**Reception robot for banks and shops**

**Who needs it and why**
- Branches without permanent reception staff want something that greets visitors, talks with them and leads them to the right desk.
- An armless robot on wheels with a moving head and a face on a display. It carries nothing.

**Size and look**
- At most 400 mm wide, 400 mm deep and 1,150 mm high in any head position.
- At most 23 kg, for two people to lift.
- White and slim, with status lights seen from both sides. Sensors should not draw the eye.

**Performance**
- Leads at 0.8 m/s or more over smooth floors and ramps up to 1:12.
- Turns its face at least 80° to either side within 1.5 s, and tips it up at least 35°.
- Runs 8 hours on a charge at 45 W average, from a 25.2 V lithium supply.

**Safety**
- Indoors, among children and elderly people.
- Stands on a 10° slope facing any way.
- Stops before stairs and table tops by itself.
- An emergency stop halts it within 0.4 m on the level. Staff can then still wheel it away.
- Finger gaps at moving parts follow ISO 13854: 25 mm, or too narrow to enter.

**Must fit**
- Our existing dock: two contacts 44 mm apart, 33 mm above the floor, at the robot's back. It charges at 29.4 V, 3 A and has an infrared beacon.

**Service**
- One person changes the battery in 10 minutes with hand tools.

**Volume and cost**
- 300 a year for three years.
- Unit cost aim: 4,000 euros, tooling included and spread over the three years.
- Processes and suppliers are open.

# The design

**What decides the base**

A 1 m robot on a 400 mm footprint is a stability problem first. I budget 20 kg (196 N) and keep battery, drives and a steel floor plate low. My estimate puts the centre of mass 284 mm up.

My first layout has two driven wheels at the back and one caster in front. At the 400 mm limit its contacts can be about 320 mm apart and 290 mm long. The tipping edge then passes 145 × 160 / 331 = 70 mm from the centre, so it tips at 14°. It also turns about its rear, and the nose sweeps over 320 mm. I put the driven wheels near the middle instead, 280 mm apart, with a swivel caster in each corner. The body turns within a radius of about 220 mm. In the worst case, with the casters swung inward, the side contacts are 97 mm out, which gives 19°. The suspension's lean takes about 2° of that.

Six wheels need suspension. At the foot of a 1:12 ramp the floor falls away under a middle wheel by 116 × 157 / 273 × 0.083 = 5.5 mm. A rigid wheel would hang in the air there. Each drive therefore sits on a swing arm that drops 8 mm and rises 13 mm. Its spring and own weight press the wheel down with about 37 N.

The arm can lead or trail. I let it trail, with the pivot 96 mm ahead of the axle and 60 mm above the floor. Pulling then adds 60/96 = 0.63 N of wheel load per newton of pull, and braking removes as much. A start on the ramp at 0.6 m/s² takes 16 + 12 = 28 N, or 14 N a wheel. The load becomes 37 + 9 = 46 N and the friction needed is about 0.3. In an emergency stop the tyres slip before the body pitches.

**Drives**

The wheels are 150 mm across. At 114 rpm they give 0.89 m/s. The ramp start needs 28 × 0.075 / 2 = 1.05 N m each, against 2.1 rated and 5 peak. In-line motors on the axle would meet in the middle, so I use gearmotors with a right-angle head, lying side by side toward the front. An Oldham coupling and two 6000 bearings keep the robot's weight off the gearhead.

If the whole weight rests on one wheel, 38 mm outside the arm, the two pivot bushes see up to about 300 N each. On 10 × 9 mm that is 3.3 MPa, where polymer bushes carry some tens of MPa. Arms and pivot blocks are milled from S235. Axles are C45, and the wheel housings are turned from free-cutting steel.

Each motor has a spring-applied brake, which closes when power goes. With locked wheels and a friction of 0.6, each tyre keeps 37 / 1.375 = 27 N and brakes with 16 N. That gives 1.6 m/s² and a stop in 0.25 m. The stop button opens two relays in series. A sunk button beside it opens the brakes only while it is held, and only once the stop button is released, so that a stop always wins. Staff can then wheel the robot away.

**Frame under the skin**

Load-bearing covers would save a frame, but every service job would then take the robot apart. I stand two bent 2 mm aluminium channels, together 130 mm across, between the floor plate and a 6 mm neck plate. A 28 N push on the face bends them with about 25 N m at the foot, or roughly 2 MPa in the channels. Their bent feet are the weak spot: on each channel the pulled foot takes 25,000 / (2 × 77) = 160 N, about 9 mm from its nut. Held at both ends, its 14 × 2 mm section sees 160 × 9 / 2 = 720 N mm, or 77 MPa, against about 190 MPa at yield for 5052-H32. All shelves, board panels and brackets screw onto the channels at one pitch.

The battery holds 25.2 × 17.5 = 441 Wh, and eight hours take 360. It stands in a tray at the back of the floor plate, between foam pads. The dock refills it in about 17.5 / 3 = 6 hours.

**A head that looks round without pinching**

The pan gearmotor drives an acetal gear at 4:1. That gives 1.9 N m rated and 90°/s. The hollow shaft runs in two 6805 bearings with their centres 32 mm apart. A 28 N push on the face, about 224 mm above the lower one, loads the upper one with 28 × 224 / 32 = 196 N, against a static rating of about 2.6 kN. A slip ring would allow endless turning, but ±90° is enough. The leads go through the shaft's 18 mm bore and twist over 280 mm of free length.

The tilt axis uses the same motor and gear ratio. The head weighs about 1.2 kg and its weight moment is about 0.57 N m. An extension spring pulls 22 N at a 21 mm lever and takes 0.46 N m of it. With the power off, the gearhead's friction must hold the other 0.11 N m. That is to be tested, and a brake added if the head sinks.

Between head and neck a finger must either fit or stay out. The neck's top lies low enough to leave 25 mm under the head right up to the mechanical tilt stops, at 4.5° down and 40° up. With the stops 3° further out, only 22 mm would remain. The working range ends just before them, at 2° down and 37° up. Where the neck enters the head, the gap is only a few millimetres.

**Seeing stairs and tables without showing sensors**

At 0.6 m/s² a stop from full speed takes 0.15 × 0.89 + 0.89² / 1.2 = 0.8 m. Drop sensors at the corners react too late for that, so two time-of-flight sensors in a dark chest strip watch the floor 0.25 to 1.5 m ahead. A third looks level at 548 mm for table tops. Without clear readings the robot keeps to 0.2 m/s.

A lidar in the base would need a slot across the white shell. I place it under the neck, behind a fixed black polycarbonate ring that passes infrared. It sees 120° to either side. Seven ultrasonic rangers cover glass and other near obstacles.

**What 900 robots pay for**

The cost aim and 900 copies decide the covers. Printing and finishing large white shells costs the same every time, while a mould is paid once. The eighteen covers are moulded in ABS or polycarbonate, with one pull direction each, and ribs in the large shells. Small black trims, ears and light guides are printed. Metal is laser-cut and bent, milled or turned, with no dies. Wheels, casters, gearmotors, computer and sensors are bought.

The front and back shells hang on several bent sheets, whose errors add up. Their seam is therefore 1 mm instead of 0.6, with a tongue behind it.

**Building and opening it**

Assembly runs upward: floor plate with casters and drives, frame with boards and leads, pan stage, tilt stage, neck covers, head, then the covers of base and column. The battery goes in last. Four hatch screws and two strap screws free it. Every lead ends in a keyed plug or terminal, or is soldered to its light board.

**Check against the brief**

- Size: met. 352 × 357 × 1,000 mm, and about 1,025 mm high looking up.
- Mass: about 20 kg, met on the estimate; to be weighed.
- Look: met. White covers, a fin light on each side, and most sensors in black trim.
- Speed: met, 0.89 m/s. Ramp: torque and grip suffice by calculation; to be tested.
- Head: ±90° and 37° up, met. 80° takes 0.9 s plus ramps; to be tested.
- Running time: met at 45 W average with a new pack, with 18% of the charge left. Once ageing has taken that, the pack must be replaced.
- 10° slope: tipping met, about 17° at the worst side. Nose downhill, the locked tyres need a friction of 17 / (37 − 11) = 0.65 to hold it. At the 0.6 assumed for the emergency stop they would slide, so holding is missed on that figure; to be tested. Stronger wheel springs must bring the load on each wheel above 17 / 0.6 + 11 = 39 N, by a margin that this test sets; that unloads the casters, and the front pair must be shown to stay down nose uphill.
- Emergency stop: 0.25 m plus the brakes' closing time; to be tested.
- Stairs and tables: missed where the drop sensors act alone. From 0.2 m/s a stop takes 0.15 × 0.2 + 0.2² / 1.2 = 0.063 m, and they look only 0.04 m past the casters' contacts. That speed must fall to 0.12 m/s, which needs 0.03 m. The rest is to be tested.
- Wheeling by hand after a stop: missed while the stop button is latched. Staff must release it first and then hold the brake button. With an empty battery the brakes stay closed. The brake button must also open them while the stop button is latched, but only when pressed afresh, so that a stop still closes them at once; the power board must save charge for it.
- Finger gaps: met at head, neck and skirt on drawn sizes only; missed at the wheels. At head and neck 25 mm stay free up to the mechanical tilt stops. The skirt's edge stands at least 25 mm above a level floor; 22 mm would miss it. That leaves no room for closed holes round the dock contacts, with only about 1 mm of wall under them, so the contacts stand in notches that are open below. Tolerances and caster wear have no allowance yet: the neck's top must drop by the tolerances, and the skirt's edge rise by its own and the wear. Beside the tread, the floor plate's edge leaves 77 − √(75² − 32²) = 9 mm, which a child's finger can enter; it needs a guard.
- Dock: met, contacts at 44 and 33 mm, and two receivers for the beacon.
- Battery change: six screws; to be timed.
- Cost: not costed; parts, assembly and a 900th of the tooling must be added up before release. Moulded covers, printed trims, die-free metal and bought drives serve it.

Some weak spots remain. A steady push of about 28 N on the face tips the robot onto its back, or 22 N just after it has backed up, and the suspension's lean takes some 3 N off either; sideways at that height, 196 × 97 / 930 = 20 N can do it. The casters must move outward into the 48 mm of width and 43 mm of depth still free, and whether the head must also come lower has to be worked out. The model below still lacks every change named here and above, and all of them hold up its release. I limit acceleration, and it backs only onto the dock, at 0.1 m/s. There is no bumper: a touch strip round the base, except where the dock meets it, and within the same 400 mm as the casters, must trip the stop circuit, and a safe speed near people has to be worked out. Door sills are not worked out. A few mould shut-offs are steep, so some flash will need trimming.

design.py (build123d, millimetres) builds the pieces and their assembly, and ends with product, the parts list, where each made piece names the folder of its shop programs. Its other words: bodies: what moves as one, the first standing still; joins: how the copies of a body hold; joints: a tree, each at 0 in the pose drawn; stops: copies that meet at the end of a range; couples: gears, screws, belts and cables; rolls: how it runs on the floor; springs: their two ends; cables: drawn only; order: each copy with the way it comes from, and how far; show: about six seconds of the product at work; along: threaded on before the wire is fixed; yearly: how many are made in a year; spec: the ratings, loads, sizes and flows of such a product; drives: what moves each axis. Part 1 of 5:

FILE: design.py
"""Reception robot: two driven wheels on sprung arms, a slim column, and a head that pans and tilts. It faces -y; its left is +x."""

import functools
import math
from collections import namedtuple

from build123d import *


# ================================================================ sizes of the skin
WALL = 3  # base and column shells
TRIM_WALL, SKULL_WALL = 2.4, 2.7  # neck, fins and the skull's ear lands; the rest of the skull
SEAM, BODY_SEAM = 0.6, 1  # gap between two covers; between the front and the back shells, which three bent sheets hold apart
CORNER_R = 1.2  # inside a corner where two moulded walls meet; its outside has one wall more
EDGE_LAND = 1.3  # so much is taken off an edge that would run out to a feather
LAP, LIP_T, LAP_PLAY = 5, 2, 0.3  # a lip reaches so far behind the next cover, is so thick and lies so far under it
TONGUE_PLAY, RIB_T, RIB_H = 0.2, 1.7, 8
BOND = 0.1  # adhesive under an inlay
GATE_ROOM, GATE_POCKET = 0.8, 12  # a recess stands so far from its inlay's gate, over this length at least
INLAY, STRIP_T = 1.4, 2.2  # how deep the strip and the side lines are let in, and the strip's thickness
DRAFT = 1.5
PART_Y = 36  # widest line of the body: the shells part here, and both neck axes lie in it
SKIRT_Z, ARCH_Z, ARCH_HALF = 26, 37, 120  # the skirt's lowest edge leaves 25 over the floor, for a finger

# z, half width, front, back, how boxy (0 is an oval), hollow of the front between its creases
BODY = [
    (5, 176, -150, 180, 1, 0), (110, 174, -142, 178, 1, 4), (180, 170, -133, 173, 1, 10), (225, 163, -121, 165, 1, 13),
    (260, 149, -104, 150, 0.9, 11), (296, 124, -87, 125, 0.55, 2), (335, 106, -84, 104, 0.15, 0), (385, 101, -83, 97, 0, 0),
    (455, 101, -83, 102, 0, 0), (560, 106, -83, 122, 0, 0), (655, 113, -82, 146, 0, 0), (705, 117, -81, 153, 0, 0),
    (745, 117, -81, 153, 0, 0), (810, 114, -78, 150, 0, 0)]
# a quarter of the base's outline, as shares of its half width and depth, and the matching angles on the oval
BOX_FRONT = [(0, 1), (0.28, 1), (0.56, 1), (0.71, 1), (0.745, 0.995), (0.765, 0.965), (0.855, 0.82), (0.935, 0.6), (0.992, 0.2), (1, 0)]
BOX_BACK = [(0, 1), (0.28, 1), (0.54, 0.99), (0.7, 0.965), (0.8, 0.91), (0.875, 0.82), (0.935, 0.69), (0.975, 0.48), (0.994, 0.16), (1, 0)]
OVAL_ANGLES = [0, 13, 26, 36, 44, 52, 61, 72, 85, 90]
TAIL, TAIL_TOP, TAIL_SHARES = 28, 280, [1, 1, 1, 1, 0.85, 0.45, 0, 0, 0, 0]  # toward the skirt the back flares out over the rear casters

BIB = [(0, 198, 28), (42, 236, 150), (88, 316, 45), (103, 328)]  # x, z and radius of the V seam, as it stands at the parting
BIB_FALL = 2  # degrees by which that seam falls to the front and to the back
COLLAR_Z, COLLAR_SLOPE = 748, 16.5  # at the parting; it falls to the front
STRIP_TOP, STRIP_STEP, STRIP_FOOT, STRIP_W, STRIP_FOOT_W = 626, 386, 283, 24, 34
STRIP_GATE_Z = 372
SLOT_Z, SLOT_HALF, SLOT_H, SLOT_RISE = 637, 54, 6, 6  # the speaker's slot
DOT_Z = 221
PANEL_FRONT, PANEL_BACK, PANEL_TOP, PANEL_R, PANEL_LEAN = -97, 128, 223, 52, 4  # opening for a side panel
LINE_W, LINE_FOOT_W, LINE_STEP, LINE_FOOT, LINE_END, LINE_MARGIN = 9, 19, 148, 60, 86, 2.5
HATCH_HALF, HATCH_Z, HATCH_R = 100, (42, 256), 12  # over battery and fuse, in the base's back

FIN_X, FIN_Z, FIN_LEAN, FIN_DEPTH = 127, 720, 4.4, 40  # the fin's outer face passes through x, z and leans in toward its tip
FIN_FACE = [(-4, -8, 7), (64, 6, 7), (25, -258, 6), (7, -262, 6)]  # y, and height on that face, of its corners
FIN_ROOT = [(-34, 14, 12), (76, 46, 12), (46, -300, 12), (-16, -304, 12)]  # the same, FIN_DEPTH further in
LIGHT = [(50, -3, 3), (2, -13, 12), (4, -92, 3), (13, -92, 3), (11, -21, 4), (51, -12, 3)]

NECK_R, NECK_TOP_R, NECK_FOOT, NECK_WAIST = 111, 101, 703, 755
# the foot of the barrel is one seamless ring that stands still round the lidar; the neck turns over it, round its lip
RING_TOP, RING_GAP, RING_WALL, RING_DRAFT, RING_OPEN, RING_LIP = 761, 0.8, 2.8, 1, 97, (103, 1.8, 3)  # lip: radius, thick, high
# top of the neck at the parting, its fall to front and back, its edge radius; at every tilt 25 stay free between it and the head, for a finger (ISO 13854)
DECK_Z, DECK_FALL, DECK_EDGE = 811, (17, 1), 10
KNUCKLE_R, KNUCKLE_HALF, KNUCKLE_LIP, LIP_LEAN, THROAT = 62, 57, (-16, 14), 3, (25, 32)  # trough under the tilt axis; its rear lip stays inside the skull at every tilt
NECK_GAP, NAPE_Z = 3, 3  # round the trough; behind it the skull's edge is cut square so far over the tilt axis

TILT_Z = 885
BROW_ANGLE, RIM_W = 43, 37  # the face frame's rim lies in a plane of this slope, so far above the tilt axis
# height over the rim, half width at chin and nape, chin end, nape end, corner, bow
VISOR = [
    (0, 104, 112, -158, 88, 42, 11), (10, 103, 111, -156, 84, 41, 11), (21, 103, 110, -145, 79, 37, 11), (38, 103, 109, -113, 70, 28, 10),
    (56, 103, 108, -79, 56, 21, 8), (73, 102.5, 106, -45, 39, 14, 6), (83, 100, 102, -23, 24, 9, 4), (88, 95, 95, -9, 13, 5, 2), (89.5, 85, 85, -1, 6, 2, 0.5)]
FIELD = [(0, -147, 300), (84, -139, 36), (97, -63, 300), (102, 8, 100), (94, 62, 22)]  # the black field: x, place along the rim, radius
BROW_S = -20  # seam between face and crown
CROWN_LANDS = [(-26, 26), (51, 70)]  # from and to, along the rim
PANE, FRAME_WALL, LEDGE = 2, 4.2, 6
FACE_ANGLE = 28  # of the face against the rim
BAR_HALF, BAR = 78, [(-97, 65), (-82, 115, 7), (-34, 115, 30), (12, 75), (-40, 55)]  # the sensor bar's side view, from the tilt axis
CAMERA_S, BAR_ROOT_S = 3, 10
# the skull's side view from the tilt axis, in the middle and at the ear, and how it goes from one to the other
SKULL_SIDE = [(-60, 70), (-144, -20), (-141, -78), (-104, -65), (-45, -52), (2, -50), (38, -37), (77, 8), (79, 48), (46, 90), (0, 94)]
SKULL_LAND = [(-40, 55), (-88, -5), (-88, -36), (-65, -44), (-34, -45), (2, -45), (34, -33), (48, -6), (42, 32), (22, 66), (-10, 70)]
SKULL = [(0, 0), (35, 7), (60, 17), (76, 34), (86, 59), (91, 84), (92, 100)]
EAR_R, EAR_X, EAR_RING = 42, 102, (31, 1.5, 0.6)  # the ring on its face: radius, width, depth

CLEAR = {3: 3.4, 3.5: 4, 4: 4.5, 5: 5.5}  # clearance holes
PITCH = {3: 0.5, 4: 0.7, 5: 0.8, 25: 1.5}
CLINCH_HOLE, FRAME_NUT_HOLE = 4.2, 5.4  # for M3 self-clinching nuts and standoffs, and for M4 nuts
STANDOFF = 8
BOSS_D, PILOT_D, TOWER_BORE = 7, 2.8, 7.5  # moulded bosses for 3.5 tapping screws, and wells for M3 screws
SHEET = 2  # all bent sheet
LEAD_IN = 0.4  # chamfer at the mouth of a seat
PRESS = 0.02  # a seat is reamed so much under its dowel pin

FLOOR_Z, FLOOR_T, PLATE_T = 43, 5, 6
DECK0 = FLOOR_Z + FLOOR_T
WHEEL_Y, WHEEL_D, TYRE_W, TYRE_T, TRACK = 20, 150, 30, 8, 280
WHEEL_Z = WHEEL_D / 2
# the arms trail, so that braking eases the tyres and they slip before the body can pitch; their pivots lie low, so that pulling lifts the body little
ARM_X, ARM_T, ARM_L, PIVOT_DROP, NOSE_L, EYE_R, DROOP, BUMP = 94, 16, 96, 15, 46, 29, 5, 8  # a wheel drops 8 and rises 13
PIVOT_Z = WHEEL_Z - PIVOT_DROP
ARM_PIVOT_R, NOSE_H, NOSE_SLOT, PIVOT_D, BUSH_D, BUSH_FLANGE = 9, 10, (15, 8), 10, 12, 1
SPIGOT_D, HOUSING_PCD, LIGHTENING_D, LIGHTENING = 38, 48, 20, [(38, -3), (65, -8)]
BLOCK_T, BLOCK_W, BLOCK_H, BLOCK_PITCH = 10, 30, 24, 21
# the gearmotors have a right-angle head, and lie side by side toward the front
DRIVE_D, DRIVE_X, DRIVE_PILOT, DRIVE_PCD, DRIVE_SHAFT, DRIVE_SHAFT_L = 36, 38, 22, 28, 8, 20
DRIVE_STAGES, DRIVE_SOCKETS = (18, 38, 44, 28, 12), (94, 134)  # from the output's axis: bevel head, planetary stages, motor, brake and encoder
DRIVE_WINDOW, DRIVE_WINDOW_Y = (42, 18), 16  # half its width and length; the floor plate is open under the bevel heads, so that the arms drop onto their stop collars
LANTERN_D, LANTERN_BORE, LANTERN_FLATS, LANTERN_END, LANTERN_FLANGE = 40, 34, 30, 5, 8
LANTERN_GROOVE = (26, 26, 16)  # a shallow groove along each flat blunts its window's edges: across both floors; the width and the diameter of the cutter's path
COUPLING_X, COUPLING_D, COUPLING_HUB, COUPLING_DISC, TENON, DISC_PLAY = 47, 32, 11, 11, (8, 4.5), 0.1  # Oldham; it takes 0.2 mm of offset and half a degree
WHEEL_BEARING, BEARING_X, SPACER_L = (10, 26, 8), 121, 5  # 6000
HUB_X, HUB_L, AXLE_FLATS, SET_L = 147, 16, 8, 10
GUIDE_TOP, GUIDE_D, STEM_D = 140, 12, 7
COIL_D, COIL_WIRE, COIL_TURNS, COIL_FREE = 15.6, 1.2, 23, 110  # 37 N on each wheel and 0.7 N more for each mm of rise; the casters carry the other 120 N
# the front casters stay down under 44 N of pull, 37 N just after backing; a start on a 1:12 ramp takes 28 N
CASTERS = [(110, -109), (-110, -109), (112, 164), (-112, 164)]  # as far into the corners as they can swivel
CASTER_D, CASTER_TRAIL, CASTER_HOLES = 36, 13, (34, 26)
# the drop sensors' eyes look past the plate's corners, 40 beyond the casters' contacts, the front ones outside the casters' tracks; screws and plug lie so far inboard
DROPS, DROP_SCREWS, DROP_PLUG = [(122, -136), (-122, -136), (116, 191), (-116, 191)], (16, 28), 36
FRONT_LUG, BACK_LUG, PANEL_LUGS, LUG_T, LUG_W = (36, -129), (66, 185), [(140, -74), (143, 104)], 3.5, 20
# the pack touches no metal: soft pads (10 kPa) cover its faces, the front one on a liner that is thicker than the screws' heads, and strips line sides, top and floor
BATTERY, PAD, PAD_T, PAD_SQUEEZE, LINER_T, LINER_HOLE = (140, 72, 146), (130, 80), 6, 1.8, 4, 11
CUSHION, CUSHION_T, CUSHION_GAP, CUSHION_X = (40, 50), 3, 2, 45
TRAY_Z, TRAY_H, TRAY_PITCH, TRAY_TAB = DECK0 + CUSHION_GAP + BATTERY[2] / 2, 90, 52, (40, 72)
STRAP_X, STRAP_END, HATCH_LOW = 85, 40, 90
CONTACT_X, CONTACT_Y, CONTACT_Z, CONTACT_D = 22, 185, 33, 10
BEACON_X, FLOOR_LEADS, FLOOR_GROMMET = 50, (26, 52), (10, 14)
SWITCH_X, SWITCH_Z = -122, 170  # the main switch

FRAME_HALF, FLANGE_W, POST_X = 65, 24, 51  # two channels, their flanges inward; every sheet is screwed to them at POST_X
FORK, FOOT_W, PEG = (50, 75), 14, (4.8, 4)  # each end of a channel is forked round a drive, and has two feet and two pegs
FRAME_FRONT, FRAME_BACK = -25, 65
SHELF_Z, SHELF_REACH, SHELF_RISE, SHELF_EARS, HATCH_EAR, SIDE_EAR = 208, 72, 13, (84, 118), 30, (146, 24, 196)  # side ear: x, from the frame, z
DRIVER_X, DRIVER_PITCH, SHELF_MID = 32, 35, 36
POWER_BOARD, POWER_T, MOTION_BOARD, BOARD_T, BOARD_EDGE = (170, 56), 2, (84, 120), 1.6, 4
PANEL_Z, PANEL_SCREWS, WINDOW_Z, BOARD_Z, FAN_Z, FAN_PITCH = (385, 640), (400, 625), 425, 505, 606, 50
PANEL_WINDOW, FAN_HOLE = (72, 22), 56
USB_PITCH, USB_PLUG, SIDE_PLUG = 17, (15, 24, 7.5), 10  # the computer's plugs: four along its top, three on its sides
CLAMP_Z, LANE_X, SIDE_LEADS_Z = (350, 575), 70, 616  # the leads run up the frame's sides at LANE_X
# rubber-lined P-clips grip the neck's leads before and behind each joint: on the panels, over the pan shaft, and in the head
CLIP_HEAD, CLIP_TILT, CLIP_NECK, CLIP_W, CLIP_T, CLIP_FOOT = 8, 6.3, 10, 10, 1, 11  # bores for the head's three leads, the tilt drive's three, and all six
PANEL_CLIP, CLIP_POST, NECK_CLIP_Z, HEAD_CLIP_W = (14, 535), (5.5, 18), 788, 18
BRACKET_X, BRACKET_REACH, BRACKET_DROP = 28, 33, 22
BRACKET_Z, CHEST_X = (362, 670), 80  # a bracket low in front and one high behind; high in front is the chest bar
STOP_Z, STOP_Y, STOP_WELL = 662, 140, 38
RELEASE_AT, RELEASE_D, RELEASE_L, RELEASE_WELL = (62, 116, 650), 12, 20, 20  # the brakes' release lies sunk beside the stop button, under the hand that pushes
RANGER_D, RANGER_NOSE, STRIP_RANGERS, SIDE_RANGER_Z, BACK_RANGER = 16, 9, ((-76, 306), (-74.5, 362)), 110, (118, 110)
PRESENCE_Z, STATUS_Z = 611, 591
# the table sensor looks level over 60 degrees: from 0.35 m outward it sees all that lies between the floor sensors and the lidar's plane
TABLE_SENSOR_AT, TABLE_SENSOR_D, TABLE_SENSOR_L = (0, -75.5, 548), 12, 8
# two floor sensors, one under the other, each see the floor from 0.25 to 1.5 m ahead of the casters; from 0.89 m/s the robot stands within 0.8 m, 0.15 s of delay included
GAZE_AT, GAZE_ANGLE, GAZE_FIELD, GAZE_WINDOW, GAZE_LEVELS = (-75, 470), 38, 45, (9, 451, 473), (0, -45)
DUCT, DUCT_Y, DUCT_Z, SPEAKER, SPEAKER_PITCH = (130, 28), -50, 644, (100, 28, 19), 121
FIN_SCREWS, FIN_SCREW_Y, FIN_CABLE_Z = ((108.5, 690), (102.5, 610)), 21, 650  # x of the pad under each screw's head, and z
# sockets of the power board: x, y; of the motion board: side of the robot, y, count of pins, and on its lower edge 0, x, count of pins
POWER_PLUGS = {"battery": (-48, -20), "right driver": (-18, -20), "left driver": (-6, -20), "motion": (22, -20), "computer": (42, -20), "stop": (54, -20), "release": (67, -20),
               "switch": (-54, 20), "charge": (-70, 20)}
MOTION_PLUGS = {"floor": (1, -43, 4), "left driver": (1, -29, 5), "left drops": (1, -16, 4), "left rangers": (1, -4, 4), "fan": (1, 6, 2), "pan": (1, 19, 7), "left light": (1, 32, 2),
                "left limit": (1, 41, 3), "right driver": (-1, -45, 5), "right drops": (-1, -32, 4), "right rangers": (-1, -20, 4), "chest": (-1, -5.5, 10), "computer": (-1, 8, 3),
                "right light": (-1, 16.5, 2), "right limit": (-1, 25, 3), "tilt": (-1, 40, 8), "left wheel": (0, 25, 6), "power": (0, 6, 9), "dock": (0, -11, 4), "right wheel": (0, -25, 6)}
LIGHT_BOARD, LIGHT_AT, LIGHT_DEPTH, LIGHT_LEAD = (12, 64), (9.5, -54), 6, -15.5

NECK_Z, NECK_PLATE_R = 735, 96
LIDAR_Y, LIDAR_PITCH, LIDAR_HOLE = -70, 50, 37  # its beam passes over the collar and through the fixed ring, 120 degrees to either side
RING_SCREW_R, RING_ANGLES, RING_EAR = 91, (20, 90, 160), 14  # the ring's three wells stand behind that field
PAN_Z = NECK_Z + PLATE_T
PAN_BEARING, PAN_SPAN, PAN_BORE, PAN_HOUSING_D, PAN_PCD = (25, 37, 7), 25, 18, 45, 55  # 6805
PAN_FLANGE, GEAR_PCD, NUT_SPACER = (48, 5, 6), 37, 6  # flange: across, its gap over the plate, thick
MODULE, PINION_TEETH, GEAR_TEETH, GEAR_T, GEAR_HUB, BACKLASH = 1, 20, 80, 8, 3, 0.1
GEAR_SPAN = MODULE * (PINION_TEETH + GEAR_TEETH) / 2
PINION_HUB, PINION_L = (16, 7), 16
PAN_SLEEVE, TILT_SLEEVE = 7, 5  # steel sleeves take the screws' force through the acetal gears
SERVO_D, SERVO_L, SERVO_PILOT, SERVO_PCD, SERVO_SHAFT, SERVO_SHAFT_L = 28, 68, 16, 22, 6, 20  # 28 mm planetary gearhead
PAN_MOTOR_ANGLE, PAN_RANGE, TILT_RANGE = -30, 90, (-2, 37)
GEAR_Z = PAN_Z + PAN_FLANGE[1] + PAN_FLANGE[2]
TABLE_Z = GEAR_Z + GEAR_T + GEAR_HUB
TABLE_EARS, TABLE_RISE = [(52, -72), (26, 78)], 13
STOP_R, STOP_D, STOP_L, STOP_ANGLE = 62, 8, 18, 102  # the pins meet at 94.6 degrees of pan
LIMIT_PITCH, LIMIT_FLANGE, LIMIT_BODY, LIMIT_SLOT = 19, (25, 7, 2), (12, 6.4, 12), 5  # slotted optical switch; its beam is 9.5 high
PAN_SWITCH, VANE = (80, 95), (10, 16)  # radius and angle from the back; the vane's width and drop. It cuts a beam at 91.4 degrees of pan
CHEEK_T, CHEEK_X, YOKE_BLOCK, CHEEK_SCREW_Y = 4, 24, (50, 12), 16
YOKE_Z = TABLE_Z + SHEET
TILT_BEARING, TILT_LIP = (8, 16, 5), 1.1  # F688
CRADLE_X, CRADLE_W, FLANGE_D, FLANGE_PCD, FLANGE_PILOT, PILOT_FLATS = 38, 50, 32, 22, 10, 8
TILT_FLOAT, RING_GROOVE = 1, (7.6, 0.9)  # the left journal is held by a ring, DIN 471 8; the right one slides in its bearing and takes up the cradle's width
SHIM_D, TILT_PLAY = 10, 0.1  # shims on the right journal are picked to leave this end play, so that each bearing's flange holds the head one way
FLAG, TILT_SWITCH_ANGLES = (20, -20), (4, -43)  # the flag stands along and over the rim on the cradle, and cuts a beam 1 degree past each end of the tilt
HORN_S, HORN_R, TILT_STOPS = 21, 5, (-4.5, 40)  # the cheeks' horns meet the cradle at these tilts
PULL_X, PULL_STUD, PULL_D, PULL_WIRE, PULL_TURNS, PULL_FREE = 33, (19, -11), 8, 0.9, 30, 40  # hooked round its posts, the tilt spring pulls with 22 N, and carries four fifths of the head's moment
ANCHOR_D, ANCHOR, STUD_D = 5, (16, -62), 3
SEAT_SCREWS, FRAME_BOSSES, OPENING = (29, 12), [(90, -112), (52, 70)], (-115, 45)
HEAD_GROMMET = (16, 20)  # it stands over the tilt axis
SKULL_X, SKULL_SCREWS = 74, (21, 20)
HOOK_S, HOOK_W, HOOK_T, HOOK_BARB = 28, (-13, -7), 1.2, 0.7  # the ear's two snap hooks
CARRIER_S, CARRIER_L, DISPLAY, DISPLAY_AT, DISPLAY_HOLES, CAMERA_AT = -118, 166, (155, 88, 5), 58, (70, 50), 149
CARRIER_FEET, CAMERA_PITCH = [(22, -130), (10, 39)], 24
MIC_S, MIC_PITCH, MIC_BOARD, GASKET_T = 40, 30, (104, 10), 1.5


# ================================================================ lofts and tool bodies
def sin(a):
    return math.sin(math.radians(a))


def cos(a):
    return math.cos(math.radians(a))


def tan(a):
    return math.tan(math.radians(a))


def evened(rows, count):
    """Rows at even steps, on curves that pass through the given ones and never overshoot them."""
    steps = [math.hypot(b[0] - a[0], max(abs(v - u) for u, v in zip(a[1:], b[1:]))) for a, b in zip(rows, rows[1:])]
    rates = [[(v - u) / h for u, v in zip(a, b)] for a, b, h in zip(rows, rows[1:], steps)]
    slopes = [rates[0], *([2 * p * q / (p + q) if p * q > 0 else 0 for p, q in zip(a, b)] for a, b in zip(rates, rates[1:])), rates[-1]]
    out = []
    for i in range(count):
        s, k = i * sum(steps) / (count - 1), 0
        while k < len(steps) - 1 and s > steps[k]:
            s, k = s - steps[k], k + 1
        t, h = s / steps[k], steps[k]
        out.append([(1 + 2 * t) * (1 - t) ** 2 * a + t * (1 - t) ** 2 * h * p + t * t * (3 - 2 * t) * b + t * t * (t - 1) * h * q
                    for a, b, p, q in zip(rows[k], rows[k + 1], slopes[k], slopes[k + 1])])
    return out


def spline(poles):
    spans = len(poles) - 3
    return Edge.make_bspline(poles, [0, 0, 0, *range(spans + 1), spans, spans, spans], 3)


def sunk(rings, depth, closed_top=False):
    """Rings of poles (anticlockwise, rising in z) moved so far in along the surface's normal; the end rings stay flat."""
    if not depth:
        return rings
    out = []
    for i, ring in enumerate(rings):
        below, above, moved = rings[max(i - 1, 0)], rings[min(i + 1, len(rings) - 1)], []
        for j, p in enumerate(ring):
            along = (p - ring[j - 1]).normalized() + (ring[(j + 1) % len(ring)] - p).normalized()
            moved.append(p - along.cross(above[j] - below[j]).normalized() * depth)
        if i == 0 or i == len(rings) - 1:
            z = ring[0].Z + (-1 if i == 0 else -depth if closed_top else 1)
            moved = [Vector(p.X, p.Y, z) for p in moved]
        out.append(moved)
    return out


def body_ring(z, half, front, back, boxy, hollow):
    def quarter(box, reach, dish):
        oval = [(sin(a) * (1.008 if 0 < a < 85 else 1), cos(a) * (1.008 if a < 85 else 1)) for a in OVAL_ANGLES]
        return [Vector(half * (o[0] + (b[0] - o[0]) * boxy), PART_Y + (reach - PART_Y) * (o[1] + (b[1] - o[1]) * boxy) + dish * max(0, 1 - (b[0] / 0.72) ** 2), z)
                for o, b in zip(oval, box)]

    flare = TAIL * max(0, 1 - (z / TAIL_TOP) ** 2) ** 2
    right = quarter(BOX_FRONT, front, hollow) + [p + (0, flare * share, 0) for p, share in zip(quarter(BOX_BACK, back, 0), TAIL_SHARES)][-2::-1]
    ring = right + [Vector(-p.X, p.Y, z) for p in right[-2:0:-1]]
    turn = len(OVAL_ANGLES) - 1
    return ring[-turn:] + ring[:-turn]


@functools.cache
def body(z0, z1, depth=0, side=0, past=0):
    """Base and column between two heights, so far under the skin. Side -1 is the front half, 1 the back; it runs straight on past the parting by past."""
    rows = evened(BODY, 46)
    chosen = [(row[0], ring) for row, ring in zip(rows, sunk([body_ring(*row) for row in rows], depth)) if z0 - 25 < row[0] < z1 + 25]
    wires = []
    for k, (z, ring) in enumerate(chosen):
        if k in (0, len(chosen) - 1):
            ring = [Vector(p.X, p.Y, z + depth * (0.3 if k else -0.3)) for p in ring]
        n = len(ring) // 2
        ends = [Vector(p.X, PART_Y - side * depth / 3, p.Z) for p in (ring[0], ring[n])]
        halves = {-1: spline([ends[0], *ring[1:n], ends[1]]), 1: spline([ends[1], *ring[n + 1:], ends[0]])}
        back = [ends[0], *(p - Vector(0, side * past, 0) for p in ends if past), ends[1]]
        wires.append(Wire([halves[side], *map(Edge.make_line, back, back[1:])] if side else halves.values()))
    return Solid.make_loft(wires)


def closed_loft(rings, depth, at):
    """A cap through rings that start in the middle of a side."""
    wires = []
    for ring in sunk(rings, depth, closed_top=True):
        wires.append(Wire([spline([at.from_local_coords(p) for p in (*ring, ring[0])])]))
    return Solid.make_loft(wires)


RIM = Plane((0, -RIM_W * sin(BROW_ANGLE), RIM_W * cos(BROW_ANGLE)), (1, 0, 0), (0, -sin(BROW_ANGLE), cos(BROW_ANGLE)))  # from the tilt axis


@functools.cache
def visor(depth=0):
    """Face frame, face and crown as one body, standing on its rim."""
    def ring(w, chin, nape, s0, s1, r, bow):
        right = [(0.2 * nape, s1), (0.55 * nape, s1 - 0.2 * bow), (nape - r, s1 - 0.7 * bow), (nape - 0.1 * r, s1 - bow - 0.1 * r), (nape, s1 - bow - r),
                 ((chin + nape) / 2 + 0.05 * r, (s0 + s1) / 2), (chin, s0 + bow + r), (chin - 0.1 * r, s0 + bow + 0.1 * r), (chin - r, s0 + 0.7 * bow), (0.4 * chin, s0 + 0.1 * bow)]
        return [Vector(x, s, w) for x, s in [(0, s1), *((-x, s) for x, s in right), (0, s0), *right[::-1]]]

    return closed_loft([ring(*row) for row in evened(VISOR, 22)], depth, Plane.XY)


@functools.cache
def skull(depth=0):
    """The left half of the head's back and underside, from the tilt axis."""
    def ring(x, share):
        return [Vector(a[0] + (b[0] - a[0]) * share / 100, a[1] + (b[1] - a[1]) * share / 100, x) for a, b in zip(SKULL_SIDE, SKULL_LAND)]

    return closed_loft([ring(*row) for row in evened(SKULL, 14)], depth, Plane.YZ)


def outline(corners, at=Plane.XY):
    """A closed wire through corners (u, v) or (u, v, radius)."""
    turns = []
    for before, corner, after in zip([corners[-1], *corners], corners, [*corners[1:], corners[0]]):
        p = Vector(corner[:2])
        a, b = (Vector(before[:2]) - p).normalized(), (Vector(after[:2]) - p).normalized()
        r, half = corner[2] if len(corner) > 2 else 0, a.get_angle(b) / 2
        turns.append((p + a * (r / tan(half)), p + (a + b).normalized() * (r / sin(half) - r), p + b * (r / tan(half))) if r else (p,))
    edges = []
    for turn, following in zip(turns, [*turns[1:], turns[0]]):
        if len(turn) == 3:
            edges.append(Edge.make_three_point_arc(*map(at.from_local_coords, turn)))
        if (following[0] - turn[-1]).length > 1e-6:
            edges.append(Edge.make_line(at.from_local_coords(turn[-1]), at.from_local_coords(following[0])))
    return Wire(edges)


def grown(corners, by):
    """The same corners with every side moved outward."""
    area = sum(a[0] * b[1] - b[0] * a[1] for a, b in zip(corners, [*corners[1:], corners[0]]))
    hand, out = math.copysign(1, area), []
    for before, corner, after in zip([corners[-1], *corners], corners, [*corners[1:], corners[0]]):
        p = Vector(corner[:2])
        a, b = (p - Vector(before[:2])).normalized(), (Vector(after[:2]) - p).normalized()
        q = p + (a + b).cross(Vector(0, 0, hand)) * (by / (1 + a.dot(b)))
        convex = math.copysign(1, a.cross(b).Z * hand)
        out.append((q.X, q.Y, *(max(r + convex * by, 0.5) for r in corner[2:])))
    return out


def prism(corners, at, z0, z1, draft=0, true_at=None):
    """The outline from z0 to z1 along the plane's normal, widening that way by the draft from its size at true_at."""
    true_at = z0 if true_at is None else true_at
    if not draft:
        return Solid.extrude(Face(outline(corners, at.offset(z0))), at.z_dir * (z1 - z0))
    return Solid.make_loft([outline(grown(corners, (z - true_at) * tan(draft)), at.offset(z)) for z in (z0, z1)], ruled=True)


def mirrored(half):
    """A whole outline from the corners of its right half."""
    return [*half, *((-c[0], *c[1:]) for c in half[::-1] if c[0])]


def rod(d, start, end, d_end=None):
    start, end = Vector(start), Vector(end)
    at = Plane(start, z_dir=end - start)
    return Solid.make_cone(d / 2, d_end / 2, (end - start).length, at) if d_end else Solid.make_cylinder(d / 2, (end - start).length, at)


def block(x0, x1, y0, y1, z0, z1):
    return Solid.make_box(abs(x1 - x0), abs(y1 - y0), abs(z1 - z0), Plane((min(x0, x1), min(y0, y1), min(z0, z1))))


def rect(u0, u1, v0, v1, r=0):
    return [(u, v, r) if r else (u, v) for u, v in ((u0, v0), (u1, v0), (u1, v1), (u0, v1))]


def above(at, gap=0):
    """All that lies over a plane."""
    return prism(rect(-400, 400, -400, 400), at, gap, 300)


def on(point, z, x=None):
    """A place whose z axis points the given way."""
    return Plane(point, x_dir=x, z_dir=z).location


def polar(r, angle):
    return r * cos(angle), r * sin(angle)


def circle_of(d, count, start=0):
    return [polar(d / 2, start + 360 * k / count) for k in range(count)]


def four(w, h):
    return [(a * w / 2, b * h / 2) for a in (1, -1) for b in (1, -1)]


def both(points):
    """Each point and its mirror image in x."""
    return [(s * p[0], *p[1:]) for p in points for s in (1, -1)]


# ================================================================ moulded covers
# whole: the outer body; room: its hollow; bosses: what stands in the room; trims: what the core's steel takes off; cuts: what the cavity's steel takes off
Form = namedtuple("Form", "whole room bosses trims cuts")
FRONT = Plane.XZ  # x across, z up, its normal to the front
BACK = Plane((0, 0, 0), (-1, 0, 0), (0, 1, 0))


def hollow(form):
    return form.room.cut(*form.bosses) if form.bosses else form.room


def moulding(form):
    room = hollow(form)
    with BuildPart() as piece:
        add(form.whole)
        add(room, mode=Mode.SUBTRACT)
        for tool in (*form.trims, *form.cuts):
            add(tool, mode=Mode.SUBTRACT)
    return piece.part


def other_hand(form):
    def flip(shape):
        return shape.mirror(Plane.YZ)

    return Form(flip(form.whole), flip(form.room), *([flip(s) for s in group] for group in form[2:]))


def boss(tip, way, d=BOSS_D, bore=PILOT_D, length=40):
    """A drafted tube from its tip into the wall."""
    tip, way = Vector(tip), Vector(way)
    flare = 2 * length * tan(0.6)
    return rod(d, tip, tip + way * length, d + flare).cut(rod(bore, tip - way, tip + way * (length + 1), bore - flare))


def tower(tip, way, bore=TOWER_BORE, hole=CLEAR[3], floor=2.5, length=70):
    """A well from outside whose floor a screw or switch clamps: its body, and what is cut from it."""
    tip, way, flare = Vector(tip), Vector(way), 2 * length * tan(1)
    well = rod(bore, tip + way * floor, tip + way * (length + floor), bore + flare)
    return rod(bore + 4.4, tip, tip + way * length, bore + 4.4 + flare), well.fuse(rod(hole, tip - way, tip + way * (floor + 1)))


def rooted(room, towers):
    """The room less the towers' bodies, whose roots are rounded."""
    bodies = [t[0] for t in towers]
    rest = room.cut(*bodies)
    return rest.fillet(CORNER_R, [e for e in new_edges(room, *bodies, combined=rest) if room.shell().distance_to(e @ 0.5) < 0.01])


def lug(x, y, way):
    """A slotted foot that lies under the floor plate; way points to its wall."""
    at = Plane(Vector(x, y, FLOOR_Z - LUG_T / 2) - Vector(way) * 8, Vector(way).cross(Vector(0, 0, -1)), way)
    foot = prism(rect(-LUG_W / 2, LUG_W / 2, -LUG_T / 2, LUG_T / 2), at, 0, 40, 0.55, 19)
    slot = prism([(-CLEAR[4] / 2 - 0.2, -1), (CLEAR[4] / 2 + 0.2, -1), (CLEAR[4] / 2, 12, 2), (-CLEAR[4] / 2, 12, 2)], Plane(at.origin, at.x_dir, at.x_dir.cross(at.z_dir)), -5, 5)
    return foot.cut(slot)


def ranger_seat(tip, way, d=RANGER_D):
    return boss(tip, way, d + 4.5, d + 0.7, 22)


def ranger_hole(tip, way, d=RANGER_D):
    """It leaves the ranger's whole face free."""
    return rod(d + 0.1, Vector(tip) + Vector(way), Vector(tip) + Vector(way) * 25, d + 0.8)


def on_skin(shape, point, way):
    """The point moved along way onto the outermost face of a body."""
    return max((hit for hit, _ in shape.find_intersection_points(Axis(point, way))), key=way.dot)


def rib(room, start, end, way, high=RIB_H):
    """A rib on the wall that lies along way from a line; it runs out at both ends."""
    start, end, way = Vector(start), Vector(end), Vector(way)
    across, count, sections = (end - start).normalized().cross(way), round((end - start).length / 30), []
    for k in range(count + 1):
        root = on_skin(room, start + (end - start) * (k / count), way)
        rise = high if 0 < k < count else -1.5
        sections.append(Wire.make_polygon([root + way * h + across * s * (RIB_T / 2 + h * tan(1)) for h, s in ((6, 1), (6, -1), (-rise, -1), (-rise, 1))]))
    return Solid.make_loft(sections, ruled=True)


def seam_of(edge, keep, way, inside):
    """Points about 4 apart on the stretch of a rim that keep accepts, each with the way along the rim and the way into the wall."""
    count, line = round(edge.length / 4), []
    for point, ahead in ((edge @ (k / count), edge % (k / count)) for k in range(count)):
        if keep(point):
            inward = ahead.cross(Vector(way))
            line.append((point, ahead, inward * math.copysign(1, inward.dot(Vector(inside) - point))))
    return line


def band(line, way, levels):
    """A wall along a seam, between two levels: how far along way from the rim, and from what depth under the skin to what depth."""
    sections = []
    for h, *depths in levels:
        ends = {0: depths[0] - levels[0][1], len(line) - 1: levels[0][1] - depths[0]}
        outer, inner = (Edge.make_spline([p + Vector(way) * h + inward * d + ahead * ends.get(k, 0) for k, (p, ahead, inward) in enumerate(line)], parameters=list(range(len(line)))) for d in depths)
        sections.append(Wire([outer, Edge.make_line(outer @ 1, inner @ 1), inner, Edge.make_line(inner @ 0, outer @ 0)]))
    return Solid.make_loft(sections, ruled=True)


def tongue(line, way, wall, play=0, inner=0, seam=SEAM):
    """The inner half of a wall, standing out of its rim. With play it is the groove that takes it, deeper by the seam; with inner, a rebate."""
    levels = [(h, 0.48 * wall - play + h * tan(2.5), wall - 0.22 + play + inner - h * tan(0.6)) for h in (-0.8, 1.6 * wall + (seam if play else 0))]
    return band(line[1:-1] if play else line[2:-2], way, levels)


def body_seams(span, z0, z1):
    """The left and the right seam between the front and the back shells."""
    rims = [e for e in body(*span, 0, -1).edges() if e.bounding_box().size.Z > 50]
    return [seam_of(rim, lambda p: z0 < p.Z < z1, (0, 1, 0), (0, PART_Y, z0 - 50)) for rim in rims]


def tongued(span, seams):
    return body(*span, 0, -1).fuse(*(tongue(line, (0, 1, 0), WALL) for line in seams))


def grooved(span, seams):
    """A back shell's body, the ribs inside its rims, and the grooves between them and its wall."""
    ribs = [band(line, (0, 1, 0), [(-2, 2, WALL + 1.3), (60, 1, WALL + 2)]) for line in seams]
    return body(*span, 0, 1) & block(-200, 200, PART_Y + BODY_SEAM, TAIL_END, -50, 900), ribs, [tongue(line, (0, 1, 0), WALL, TONGUE_PLAY, seam=BODY_SEAM) for line in seams]


def bib(side, gap):
    """All that lies above the V seam of the front or back shells, moved up by gap."""
    corners = mirrored([*BIB, (220, BIB[-1][1]), (220, 900)]) if side < 0 else rect(-220, 220, BIB[-1][1], 900)
    start = outline(grown(corners, -gap), FRONT.offset(-PART_Y + 5 * side))
    return Solid.extrude(Face(start), Vector(0, side, -tan(BIB_FALL)) * 220)


def panel_outline():
    lean = PANEL_TOP * tan(PANEL_LEAN)
    return [(PANEL_FRONT - 4, 0), (PANEL_BACK, 0), (PANEL_BACK - lean, PANEL_TOP - 2, PANEL_R / 2), (PART_Y, PANEL_TOP + 1, 200), (PANEL_FRONT - 4 + lean, PANEL_TOP - 3, PANEL_R)]


def line_outline():
    def front(z, width):
        return PANEL_FRONT - 4 + LINE_MARGIN + z * tan(PANEL_LEAN) + width, z

    top = PANEL_TOP - LINE_MARGIN
    return [(*front(LINE_FOOT, 0), 8), (*front(LINE_FOOT, LINE_FOOT_W), 8), (*front(LINE_STEP - 4, LINE_FOOT_W), 6), (*front(LINE_STEP + 4, LINE_W + 1), 6),
            (*front(top - 3 - LINE_W, LINE_W + 1), PANEL_R - LINE_W - 2), (LINE_END, top - LINE_W, 4), (LINE_END, top - 1, 3.5), (*front(top - 3, 0), PANEL_R - 2)]


def strip_outline():
    return mirrored([(STRIP_FOOT_W / 2, STRIP_FOOT, STRIP_FOOT_W / 2 - 1), (STRIP_FOOT_W / 2, STRIP_STEP - 4, 6), (STRIP_W / 2, STRIP_STEP + 4, 6), (STRIP_W / 2, STRIP_TOP, STRIP_W / 2 - 1)])


def skirt(side):
    """All that lies under the base's lower edge, which rises away from the parting."""
    arch = [(ARCH_HALF, SKIRT_Z - 2, 120), (0, ARCH_Z, 380)] if side < 0 else []
    start = outline(mirrored([(220, -20), (220, SKIRT_Z - 2), *arch]), FRONT.offset(-PART_Y + 5 * side))
    return Solid.extrude(Face(start), Vector(0, side, tan(0.8)) * 220)


COLLAR = Plane((0, PART_Y, COLLAR_Z), (1, 0, 0), (0, -sin(COLLAR_SLOPE), cos(COLLAR_SLOPE)))
BASE_SPAN, PANEL_SPAN, COLUMN_SPAN = (10, 340), (10, 235), (190, 790)
BASE_SEAM, COLUMN_SEAM = (PANEL_TOP + 9, BIB[-1][1] - 6), (BIB[-1][1] + 10, COLLAR_Z - 12)
LIP_OUT, LIP_IN = WALL + LAP_PLAY, WALL + LAP_PLAY + LIP_T  # depths of a lip's faces under the skin
DOT_SEAT, STRIP_SEAT, BACK_SEAT, SIDE_SEAT, BEACON_SEAT = -100, -70, 182, 148, 198  # where the sensors' shoulders bear
SIDE_RANGER = (PANEL_FRONT - 4 + LINE_MARGIN + SIDE_RANGER_Z * tan(PANEL_LEAN) + LINE_FOOT_W / 2, SIDE_RANGER_Z)
SWITCH_Y, TAIL_END = 172, 220  # floor of the switch's recess; a plane behind the whole base
HATCH = rect(-HATCH_HALF, HATCH_HALF, *HATCH_Z, HATCH_R)
TRAY_DEPTH = SHEET + LINER_T + BATTERY[1] + 2 * (PAD_T - PAD_SQUEEZE)
HATCH_SCREWS = both([(HATCH_EAR, FRAME_BACK + SHELF_REACH, SHELF_Z + SHELF_RISE), (STRAP_X, FRAME_BACK + TRAY_DEPTH, HATCH_LOW)])


def base_lip(side):
    """The base's wall steps in under the column's lower edge: what thickens it there, and what is cut away."""
    return bib(side, -WALL - 0.5).cut(body(*BASE_SPAN, LIP_IN, side)), [bib(side, -SEAM / 2).cut(body(*BASE_SPAN, LIP_OUT, side, 8)), bib(side, LAP)]


def panel_openings():
    return [prism(grown(panel_outline(), SEAM), Plane.YZ, *x) for x in ((128, 200), (-200, -128))]


def base_front_form():
    room, (lip, above_lip) = body(*BASE_SPAN, WALL, -1), base_lip(-1)
    bosses = [lip, *(lug(x, y, (0, -1, 0)) for x, y in both([FRONT_LUG])), *(rib(room, (x, 0, 54), (x, 0, 214), (0, -1, 0)) for x in (-104, -58, 58, 104))]
    bosses += [boss((x, FRAME_FRONT - SHELF_REACH, SHELF_Z + SHELF_RISE), (0, -1, 0)) for x in (SHELF_EARS[0], -SHELF_EARS[0])]
    return Form(tongued(BASE_SPAN, body_seams(BASE_SPAN, *BASE_SEAM)), room, bosses, panel_openings(), [*above_lip, skirt(-1)])


def base_back_form():
    (whole, rims, grooves), (lip, above_lip) = grooved(BASE_SPAN, body_seams(BASE_SPAN, *BASE_SEAM)), base_lip(1)
    towers = [tower((x, FRAME_BACK + SHELF_REACH, SHELF_Z + SHELF_RISE), (0, 1, 0)) for x in (SHELF_EARS[1], -SHELF_EARS[1])]
    ledge = prism(grown(HATCH, WALL), BACK, 125, TAIL_END, 1, 170).cut(body(*BASE_SPAN, LIP_IN, 1))
    bosses = [lip, ledge, *rims, *(lug(x, y, (0, 1, 0)) for x, y in both([BACK_LUG])), *(t[0] for t in towers)]
    cuts = [prism(grown(HATCH, SEAM), BACK, 130, TAIL_END, 0.6, 150).cut(body(*BASE_SPAN, TRIM_WALL + BOND, 1)), prism(grown(HATCH, -LAP), BACK, 135, TAIL_END, 0.6, 150)]
    switch = Plane((SWITCH_X, 0, SWITCH_Z), (0, 0, 1), (0, 1, 0))
    bosses.append(prism(rect(-14, 14, -11, 11, 3), switch, SWITCH_Y - 2, TAIL_END, DRAFT))
    cuts.append(prism(rect(-11.5, 11.5, -8.5, 8.5, 1), switch, SWITCH_Y, TAIL_END, DRAFT).fuse(prism(rect(-9.6, 9.6, -6.45, 6.45), switch, SWITCH_Y - 3, SWITCH_Y + 1)))
    for s in (1, -1):
        ranger, beacon = (s * BACK_RANGER[0], BACK_SEAT, BACK_RANGER[1]), (s * BEACON_X, BEACON_SEAT, CONTACT_Z)
        x, half = s * CONTACT_X, CONTACT_D / 2 + 0.5
        # a charge stud's notch is open below, where a closed hole would leave too thin a wall
        notch = [(x - half, 0), (x + half, 0), (x + half, CONTACT_Z + half, half - 1), (x - half, CONTACT_Z + half, half - 1)]
        bosses += [ranger_seat(ranger, (0, 1, 0)), boss(beacon, (0, 1, 0), 9, 5.35, 22)]
        cuts += [ranger_hole(ranger, (0, 1, 0)), rod(5.1, Vector(beacon) + (0, 1, 0), Vector(beacon) + (0, 20, 0), 5.8),
                 prism(notch, BACK, BEACON_SEAT, TAIL_END, 1.3)]
    return Form(whole, body(*BASE_SPAN, WALL, 1), bosses, [*panel_openings(), *grooves], [*above_lip, skirt(1), *cuts, *(t[1] for t in towers)])


def hatch_form():
    """It lies flush on a ledge of the base's back."""
    room, towers = body(*BASE_SPAN, TRIM_WALL, 1), [tower(tip, (0, 1, 0)) for tip in HATCH_SCREWS]
    ribs = [rib(room, (x, 60, HATCH_Z[0] + 14), (x, 60, HATCH_Z[1] - 14), (0, 1, 0), 6) for x in (64, -64)]
    return Form(body(*BASE_SPAN, 0, 1) & prism(HATCH, BACK, 130, TAIL_END, -0.6, 150), rooted(room, towers), ribs, [], [t[1] for t in towers])


def side_panel_form():
    """Its lip lies behind the base shells, which shut it in; its peg stands in the back shelf's ear."""
    span, lean = PANEL_SPAN, tan(PANEL_LEAN)

    def edge(by, foot):
        front, back, *top = grown(panel_outline(), by)
        return [(front[0] + foot * lean, foot), (back[0] - foot * lean, foot - 1), *top]

    whole = (body(*span) & prism(edge(0, SKIRT_Z), Plane.YZ, 125, 185, -0.8, 160)).fuse(body(*span, LIP_OUT) & prism(edge(LAP, SKIRT_Z + 3), Plane.YZ, 125, 185, -0.8, 160))
    room = body(*span, LIP_IN).fuse(body(*span, WALL) & prism(edge(-WALL, 0), Plane.YZ, 125, 185, -3, 163))
    (x, y, z), ranger = (SIDE_EAR[0], FRAME_BACK + SIDE_EAR[1], SIDE_EAR[2]), (SIDE_SEAT, *SIDE_RANGER)
    bosses = [*(lug(*p, (1, 0, 0)) for p in PANEL_LUGS), ranger_seat(ranger, (1, 0, 0)), rib(body(*span, WALL), (0, -62, 176), (0, 104, 176), (1, 0, 0)),
              rod(3.5, (x - 6, y, z), (x + 30, y, z), 4.3), prism(rect(y - 6, y + 6, z - 0.7, z + 0.7), Plane.YZ, x, x + 30, 0.6)]
    recess = prism(grown(line_outline(), 0.2), Plane.YZ, 125, 200).cut(body(*span, INLAY + BOND))
    return Form(whole, room, bosses, [], [recess, ranger_hole(ranger, (1, 0, 0))])


def seam_notches(side):
    """Slots in the column's seam: for the fins' screws and pegs in front, for the lights' leads in both."""
    spots = [(z, 4.2, PART_Y - FIN_SCREW_Y + 2.1) for _, z in FIN_SCREWS if side < 0] + [(FIN_CABLE_Z, 4, 4)]
    return [prism([(PART_Y - side * 7, z - w / 2 - 0.3), (PART_Y + side * deep, z - w / 2, 1.9), (PART_Y + side * deep, z + w / 2, 1.9), (PART_Y - side * 7, z + w / 2 + 0.3)], Plane.YZ, *x)
            for z, w, deep in spots for x in ((95, 130), (-130, -95))]


def gaze_window(grow=0, level=0):
    half, z0, z1 = GAZE_WINDOW
    return grown(rect(-half, half, z0 + level, z1 + level, 2), grow)


def column_front_form():
    room, way = body(*COLUMN_SPAN, WALL, -1), (0, -1, 0)
    rangers = [(0, DOT_SEAT, DOT_Z), *((0, y, z) for y, z in STRIP_RANGERS)]
    bosses = [boss(tip, way) for tip in both([(BRACKET_X, FRAME_FRONT - BRACKET_REACH, BRACKET_Z[0] - BRACKET_DROP), (CHEST_X, FRAME_FRONT - SHEET, BRACKET_Z[1])])]
    bosses += [*(ranger_seat(tip, way) for tip in rangers), boss((0, STRIP_SEAT, PRESENCE_Z), way, 14, 10.35, 22), boss((0, STRIP_SEAT, STATUS_Z), way, BOSS_D, 3.3, 22)]
    bosses += [ranger_seat(TABLE_SENSOR_AT, way, TABLE_SENSOR_D), *(rib(room, (x, 0, 320), (x, 0, DUCT_Z - 20), way) for x in (44, -44))]
    bosses += [prism(rect(x, math.copysign(130, x), z - 6, z + 6), FRONT, -PART_Y - 2, 20, 0.55, -FIN_SCREW_Y) for x, z in both(FIN_SCREWS)]
    low, high = SLOT_Z - SLOT_H / 2, SLOT_Z + SLOT_H / 2
    slot = mirrored([(0, low + SLOT_RISE * 1.7, 200), (SLOT_HALF, low, 2.4), (SLOT_HALF, high, 2.4), (0, high + SLOT_RISE * 1.7, 206)])
    pocket = rect(0, STRIP_FOOT_W / 2 + GATE_ROOM, STRIP_GATE_Z - GATE_POCKET / 2, STRIP_GATE_Z + GATE_POCKET / 2, 1)
    recess = prism(grown(strip_outline(), 0.2), FRONT, 60, 120).fuse(prism(pocket, FRONT, 60, 120))
    cuts = [above(COLLAR), prism(slot, FRONT, 58, 95, 1, 78), recess.cut(body(*COLUMN_SPAN, INLAY + BOND, -1)),
            *(prism(gaze_window(level=z), FRONT, 76, 95, 1, 79) for z in GAZE_LEVELS), ranger_hole(TABLE_SENSOR_AT, way, TABLE_SENSOR_D),
            *(ranger_hole(tip, way) for tip in rangers), *(rod(d, (0, -76, z), (0, -100, z), d + 0.8) for d, z in LAMP_HOLES)]
    return Form(tongued(COLUMN_SPAN, body_seams(COLUMN_SPAN, *COLUMN_SEAM)), room, bosses, [block(-200, 200, -200, PART_Y + 2, 150, 400).cut(bib(-1, SEAM / 2)), *seam_notches(-1)], cuts)


LAMP_HOLES = [(6, PRESENCE_Z), (3.1, STATUS_Z)]

def strip_form():
    holes = [rod(d + 0.2, (0, -70, z), (0, -100, z)) for d, z in [*LAMP_HOLES, (TABLE_SENSOR_D + 0.1, TABLE_SENSOR_AT[2]), *((RANGER_D + 0.1, z) for _, z in STRIP_RANGERS)]]
    return Form(body(*COLUMN_SPAN, INLAY - STRIP_T, -1) & prism(strip_outline(), FRONT, 60, 120), body(*COLUMN_SPAN, INLAY, -1), [], [], [*holes, *(prism(gaze_window(level=z), FRONT, 70, 100) for z in GAZE_LEVELS)])


def column_back_form():
    span = (BIB[-1][1] - 5, COLUMN_SPAN[1])
    room, (whole, rims, grooves) = body(*span, WALL, 1), grooved(span, body_seams(COLUMN_SPAN, *COLUMN_SEAM))
    towers = [tower((x, y, z), (0, 1, 0)) for x, y, z in both([(BRACKET_X, FRAME_BACK + SHEET, PANEL_SCREWS[0]), (BRACKET_X, FRAME_BACK + BRACKET_REACH, BRACKET_Z[1] + BRACKET_DROP)])]
    towers += [tower((0, STOP_Y - WALL, STOP_Z), (0, 1, 0), STOP_WELL, 16.3, WALL, 30), tower(Vector(RELEASE_AT) - (0, WALL, 0), (0, 1, 0), RELEASE_WELL, RELEASE_D + 0.3, WALL, 30)]
    ribs = [rib(room, (x, 60, COLUMN_SEAM[0]), (x, 60, NECK_FOOT - 8), (0, 1, 0)) for x in (46, -46)]
    vents = [prism(rect(-26, 26, z - 1.6, z + 1.6, 1.4), BACK, z / 4 - 32, z / 4 - 8, 1, z / 4 - 20) for z in range(FAN_Z - 24, FAN_Z + 25, 8)]
    vents += [prism(rect(-20, 20, z - 1.6, z + 1.6, 1.4), BACK, 86, 106, 1, 96) for z in range(424, 441, 8)]
    return Form(whole, rooted(room, towers), [*rims, *ribs], [block(-200, 200, PART_Y - 2, 200, 250, 400).cut(bib(1, SEAM / 2)), above(COLLAR), *grooves, *seam_notches(1)],
                [*vents, *(t[1] for t in towers)])


FIN = Plane((FIN_X, 0, FIN_Z), (0, 1, 0), (cos(FIN_LEAN), 0, -sin(FIN_LEAN)))


def fin_body(wall=0):
    fin = Solid.make_loft([outline(grown(FIN_ROOT, -wall * 1.25), FIN.offset(-FIN_DEPTH - wall / 4)), outline(grown(FIN_FACE, -wall * 0.5), FIN.offset(-wall))], ruled=True)
    return fin.fillet(CORNER_R + TRIM_WALL - wall, fin.faces().sort_by(Axis(FIN.origin, FIN.z_dir))[-1].edges())


def flank():
    """The column as the fin's rim sees it: past the parting it runs straight on, so that the back shell can come off."""
    return body(390, 790, -BOND, -1, 90)


def fin_form():
    pegs = [rod(3.6, (x + 1, PART_Y - 2.1, z), (130, PART_Y - 2.1, z), 4.1) for x, z in FIN_SCREWS]
    bosses = [boss((x, FIN_SCREW_Y, z), (1, 0, 0), length=25).cut(flank()) for x, z in FIN_SCREWS]
    return Form(fin_body(), fin_body(TRIM_WALL).fuse(flank()), [*pegs, *bosses], [], [prism(grown(LIGHT, BOND), FIN, -TRIM_WALL - 1, 2)])


def neck_line(wall=0):
    return outline([(0, NECK_FOOT - 8 - wall), (NECK_R - wall, NECK_FOOT - 8 - wall), (NECK_R - wall, NECK_WAIST, 150 - wall), (NECK_TOP_R - wall - 5, DECK_Z + 36), (0, DECK_Z + 36)], Plane.XZ)


def neck_body(side, wall=0):
    """Half of the neck, about the pan axis: barrel, throat, and the trough in which the head rocks."""
    half = prism(rect(-200, 200, 600, 1000), BACK if side > 0 else FRONT, SEAM * (side > 0) - wall / 2, 200)
    fall = DECK_FALL[side > 0]
    deck = Plane((0, 0, DECK_Z), (1, 0, 0), (0, side * sin(fall), cos(fall)))
    barrel = Solid.revolve(Face(neck_line(wall)), 360, Axis.Z).rotate(Axis.Z, -90 * side).cut(above(deck, -wall))
    barrel = barrel.fillet(DECK_EDGE - wall, barrel.faces().sort_by(Axis((0, 0, 0), deck.z_dir))[-1].edges())
    drum = rod(2 * (KNUCKLE_R - wall), (-80, 0, TILT_Z), (80, 0, TILT_Z))
    throat = block(-80, 80, -side * 10, side * (THROAT[side > 0] - wall), DECK_Z - 20, TILT_Z)
    width = prism(rect(wall - KNUCKLE_HALF, KNUCKLE_HALF - wall, 700, 1000), BACK if side > 0 else FRONT, -20, 100, -1, 0)
    trough = drum.fuse(throat)
    trough = trough.fillet(CORNER_R + wall, new_edges(drum, throat, combined=trough).filter_by(Axis.X).filter_by(lambda e: e.center().Y * side > 0)) & width & half
    flanks = [e for e in trough.edges() if abs(e.center().X) > KNUCKLE_HALF / 2 and e.center().Y * side > THROAT[0] / 2 and e.center().Z > DECK_Z - 19]
    trough, barrel = trough.fillet(CORNER_R + TRIM_WALL - wall, flanks), barrel & half
    neck = barrel.fuse(trough)
    return neck.fillet(CORNER_R + wall, [e for e in neck.edges() if abs(e.center().X) < KNUCKLE_HALF + 1 and 1 < e.center().Y * side < THROAT[1] + 1 and abs(deck.to_local_coords(e.center()).Z + wall) < 0.01])


def over_lip(side):
    """All that lies over the trough's lip, which rises toward the parting."""
    return above(Plane((0, side * KNUCKLE_R, TILT_Z + KNUCKLE_LIP[side > 0]), (1, 0, 0), (0, side * sin(LIP_LEAN), cos(LIP_LEAN))))


def neck_form(side):
    way, (x, y) = (0, side, 0), TABLE_EARS[side > 0]
    foot = Plane((0, 0, RING_TOP + RING_GAP), (1, 0, 0), (0, side * sin(0.6), -cos(0.6)))
    tips = [(s * x, y, TABLE_Z + TABLE_RISE) for s in (1, -1)]
    towers = [tower(tip, way) for tip in tips if side > 0]
    room, bosses = neck_body(side, TRIM_WALL), [boss(tip, way) for tip in tips if side < 0]
    seams = [seam_of(line, lambda p: abs(p.X) > NECK_TOP_R and RING_TOP - 6 < p.Z < DECK_Z - DECK_EDGE, (0, 1, 0), (0, 0, NECK_WAIST)) for line in (neck_line(), neck_line().mirror(Plane.YZ))]
    whole = neck_body(side) if side > 0 else neck_body(side).fuse(*(tongue(line[1:], (0, 1, 0), TRIM_WALL) for line in seams))
    rebates = [tongue(line, (0, 1, 0), TRIM_WALL, TONGUE_PLAY, 2) for line in seams if side > 0]
    return Form(whole, rooted(room, towers) if towers else room, bosses, rebates, [over_lip(side), above(foot), *(t[1] for t in towers)])


RING_SPOTS = [polar(RING_SCREW_R, a) for a in RING_ANGLES]


def lidar_window_form():
    """Its three wells hang from its top flange and stand on the neck plate."""
    (lip, thick, high), top = RING_LIP, NECK_R - (RING_TOP - NECK_FOOT) * tan(RING_DRAFT)
    whole = turned([(0, NECK_FOOT), (NECK_R, NECK_FOOT), (top, RING_TOP), (lip + thick, RING_TOP), (lip + thick - 0.1, RING_TOP + high), (lip + 0.1, RING_TOP + high), (lip, RING_TOP), (0, RING_TOP)]).solid()
    room = rod(2 * (NECK_R - RING_WALL), (0, 0, NECK_FOOT - 1), (0, 0, RING_TOP - TRIM_WALL), 2 * (top - RING_WALL) - 0.1)
    room = room.fillet(RING_WALL / 2, room.faces().sort_by(Axis.Z)[-1].edges())
    towers = [tower((*spot, PAN_Z), (0, 0, 1), length=RING_TOP - PAN_Z) for spot in RING_SPOTS]
    low, high = RING_TOP - TRIM_WALL - 1, RING_TOP + 1
    ears = [rod(2 * RING_EAR, (*polar(RING_OPEN, a), low - 1), (*polar(RING_OPEN, a), high + 1), 2 * RING_EAR - 0.4) for a in RING_ANGLES]
    return Form(whole, room, [t[0] for t in towers], [], [rod(2 * RING_OPEN, (0, 0, low), (0, 0, high), 2 * RING_OPEN + 0.3).cut(*ears), *(t[1] for t in towers)])


def skull_form(rebated=False):
    """The left half has the tongue; the mirror image of a rebated one is the right half."""
    rim = Plane(RIM.origin - RIM.z_dir * 0.3, z_dir=RIM.z_dir * cos(0.7) + Vector(sin(0.7), 0, 0))
    towers = [tower(RIM.from_local_coords((SKULL_X, s * SKULL_SCREWS[0], SKULL_SCREWS[1] - RIM_W)), (1, 0, 0), length=30) for s in (1, -1)]
    reach, r = KNUCKLE_HALF + NECK_GAP, KNUCKLE_R + NECK_GAP
    swept = rod(2 * r + 3, (-2, 0, 0), (reach, 0, 0), 2 * r).fuse(prism(rect(-THROAT[0] - 9, 0, -80, -20, 3), Plane.YZ, -2, reach - 0.5, -1, reach))
    swept = swept.fuse(prism(rect(KNUCKLE_R - 10, KNUCKLE_R + 12, -10, NAPE_Z), Plane.YZ, -2, reach, -0.6, 0))
    land, x = Plane((0, 0, 0), RIM.y_dir, (1, 0, 0)), SKULL[-1][0]
    catches = [prism(rect(s * HOOK_S, s * (HOOK_S - 3.5), HOOK_W[0] - 0.6, HOOK_W[1] + 0.6, 0.5), land, x - 4, x + 1, 1, x - TRIM_WALL) for s in (1, -1)]
    edge, way = skull().faces().sort_by(Axis.X)[0].outer_wire(), (1 if rebated else -1, 0, 0)
    seams = [seam_of(edge, lambda p: s * p.Y > 0 and p.length > r + 5 and RIM.to_local_coords(p).Z < -3, way, (0, -30, 0)) for s in (1, -1)]
    whole = skull() & block(SEAM / 2, 200, -200, 200, -200, 200)
    laps = [tongue(line, way, TRIM_WALL, TONGUE_PLAY, 2) if rebated else tongue(line, way, TRIM_WALL) for line in seams]
    return Form(whole if rebated else whole.fuse(*laps), skull(SKULL_WALL).translate((SKULL_WALL - TRIM_WALL, 0, 0)), [t[0] for t in towers], [swept, *(laps if rebated else [])],
                [above(rim), *(t[1] for t in towers), *catches])
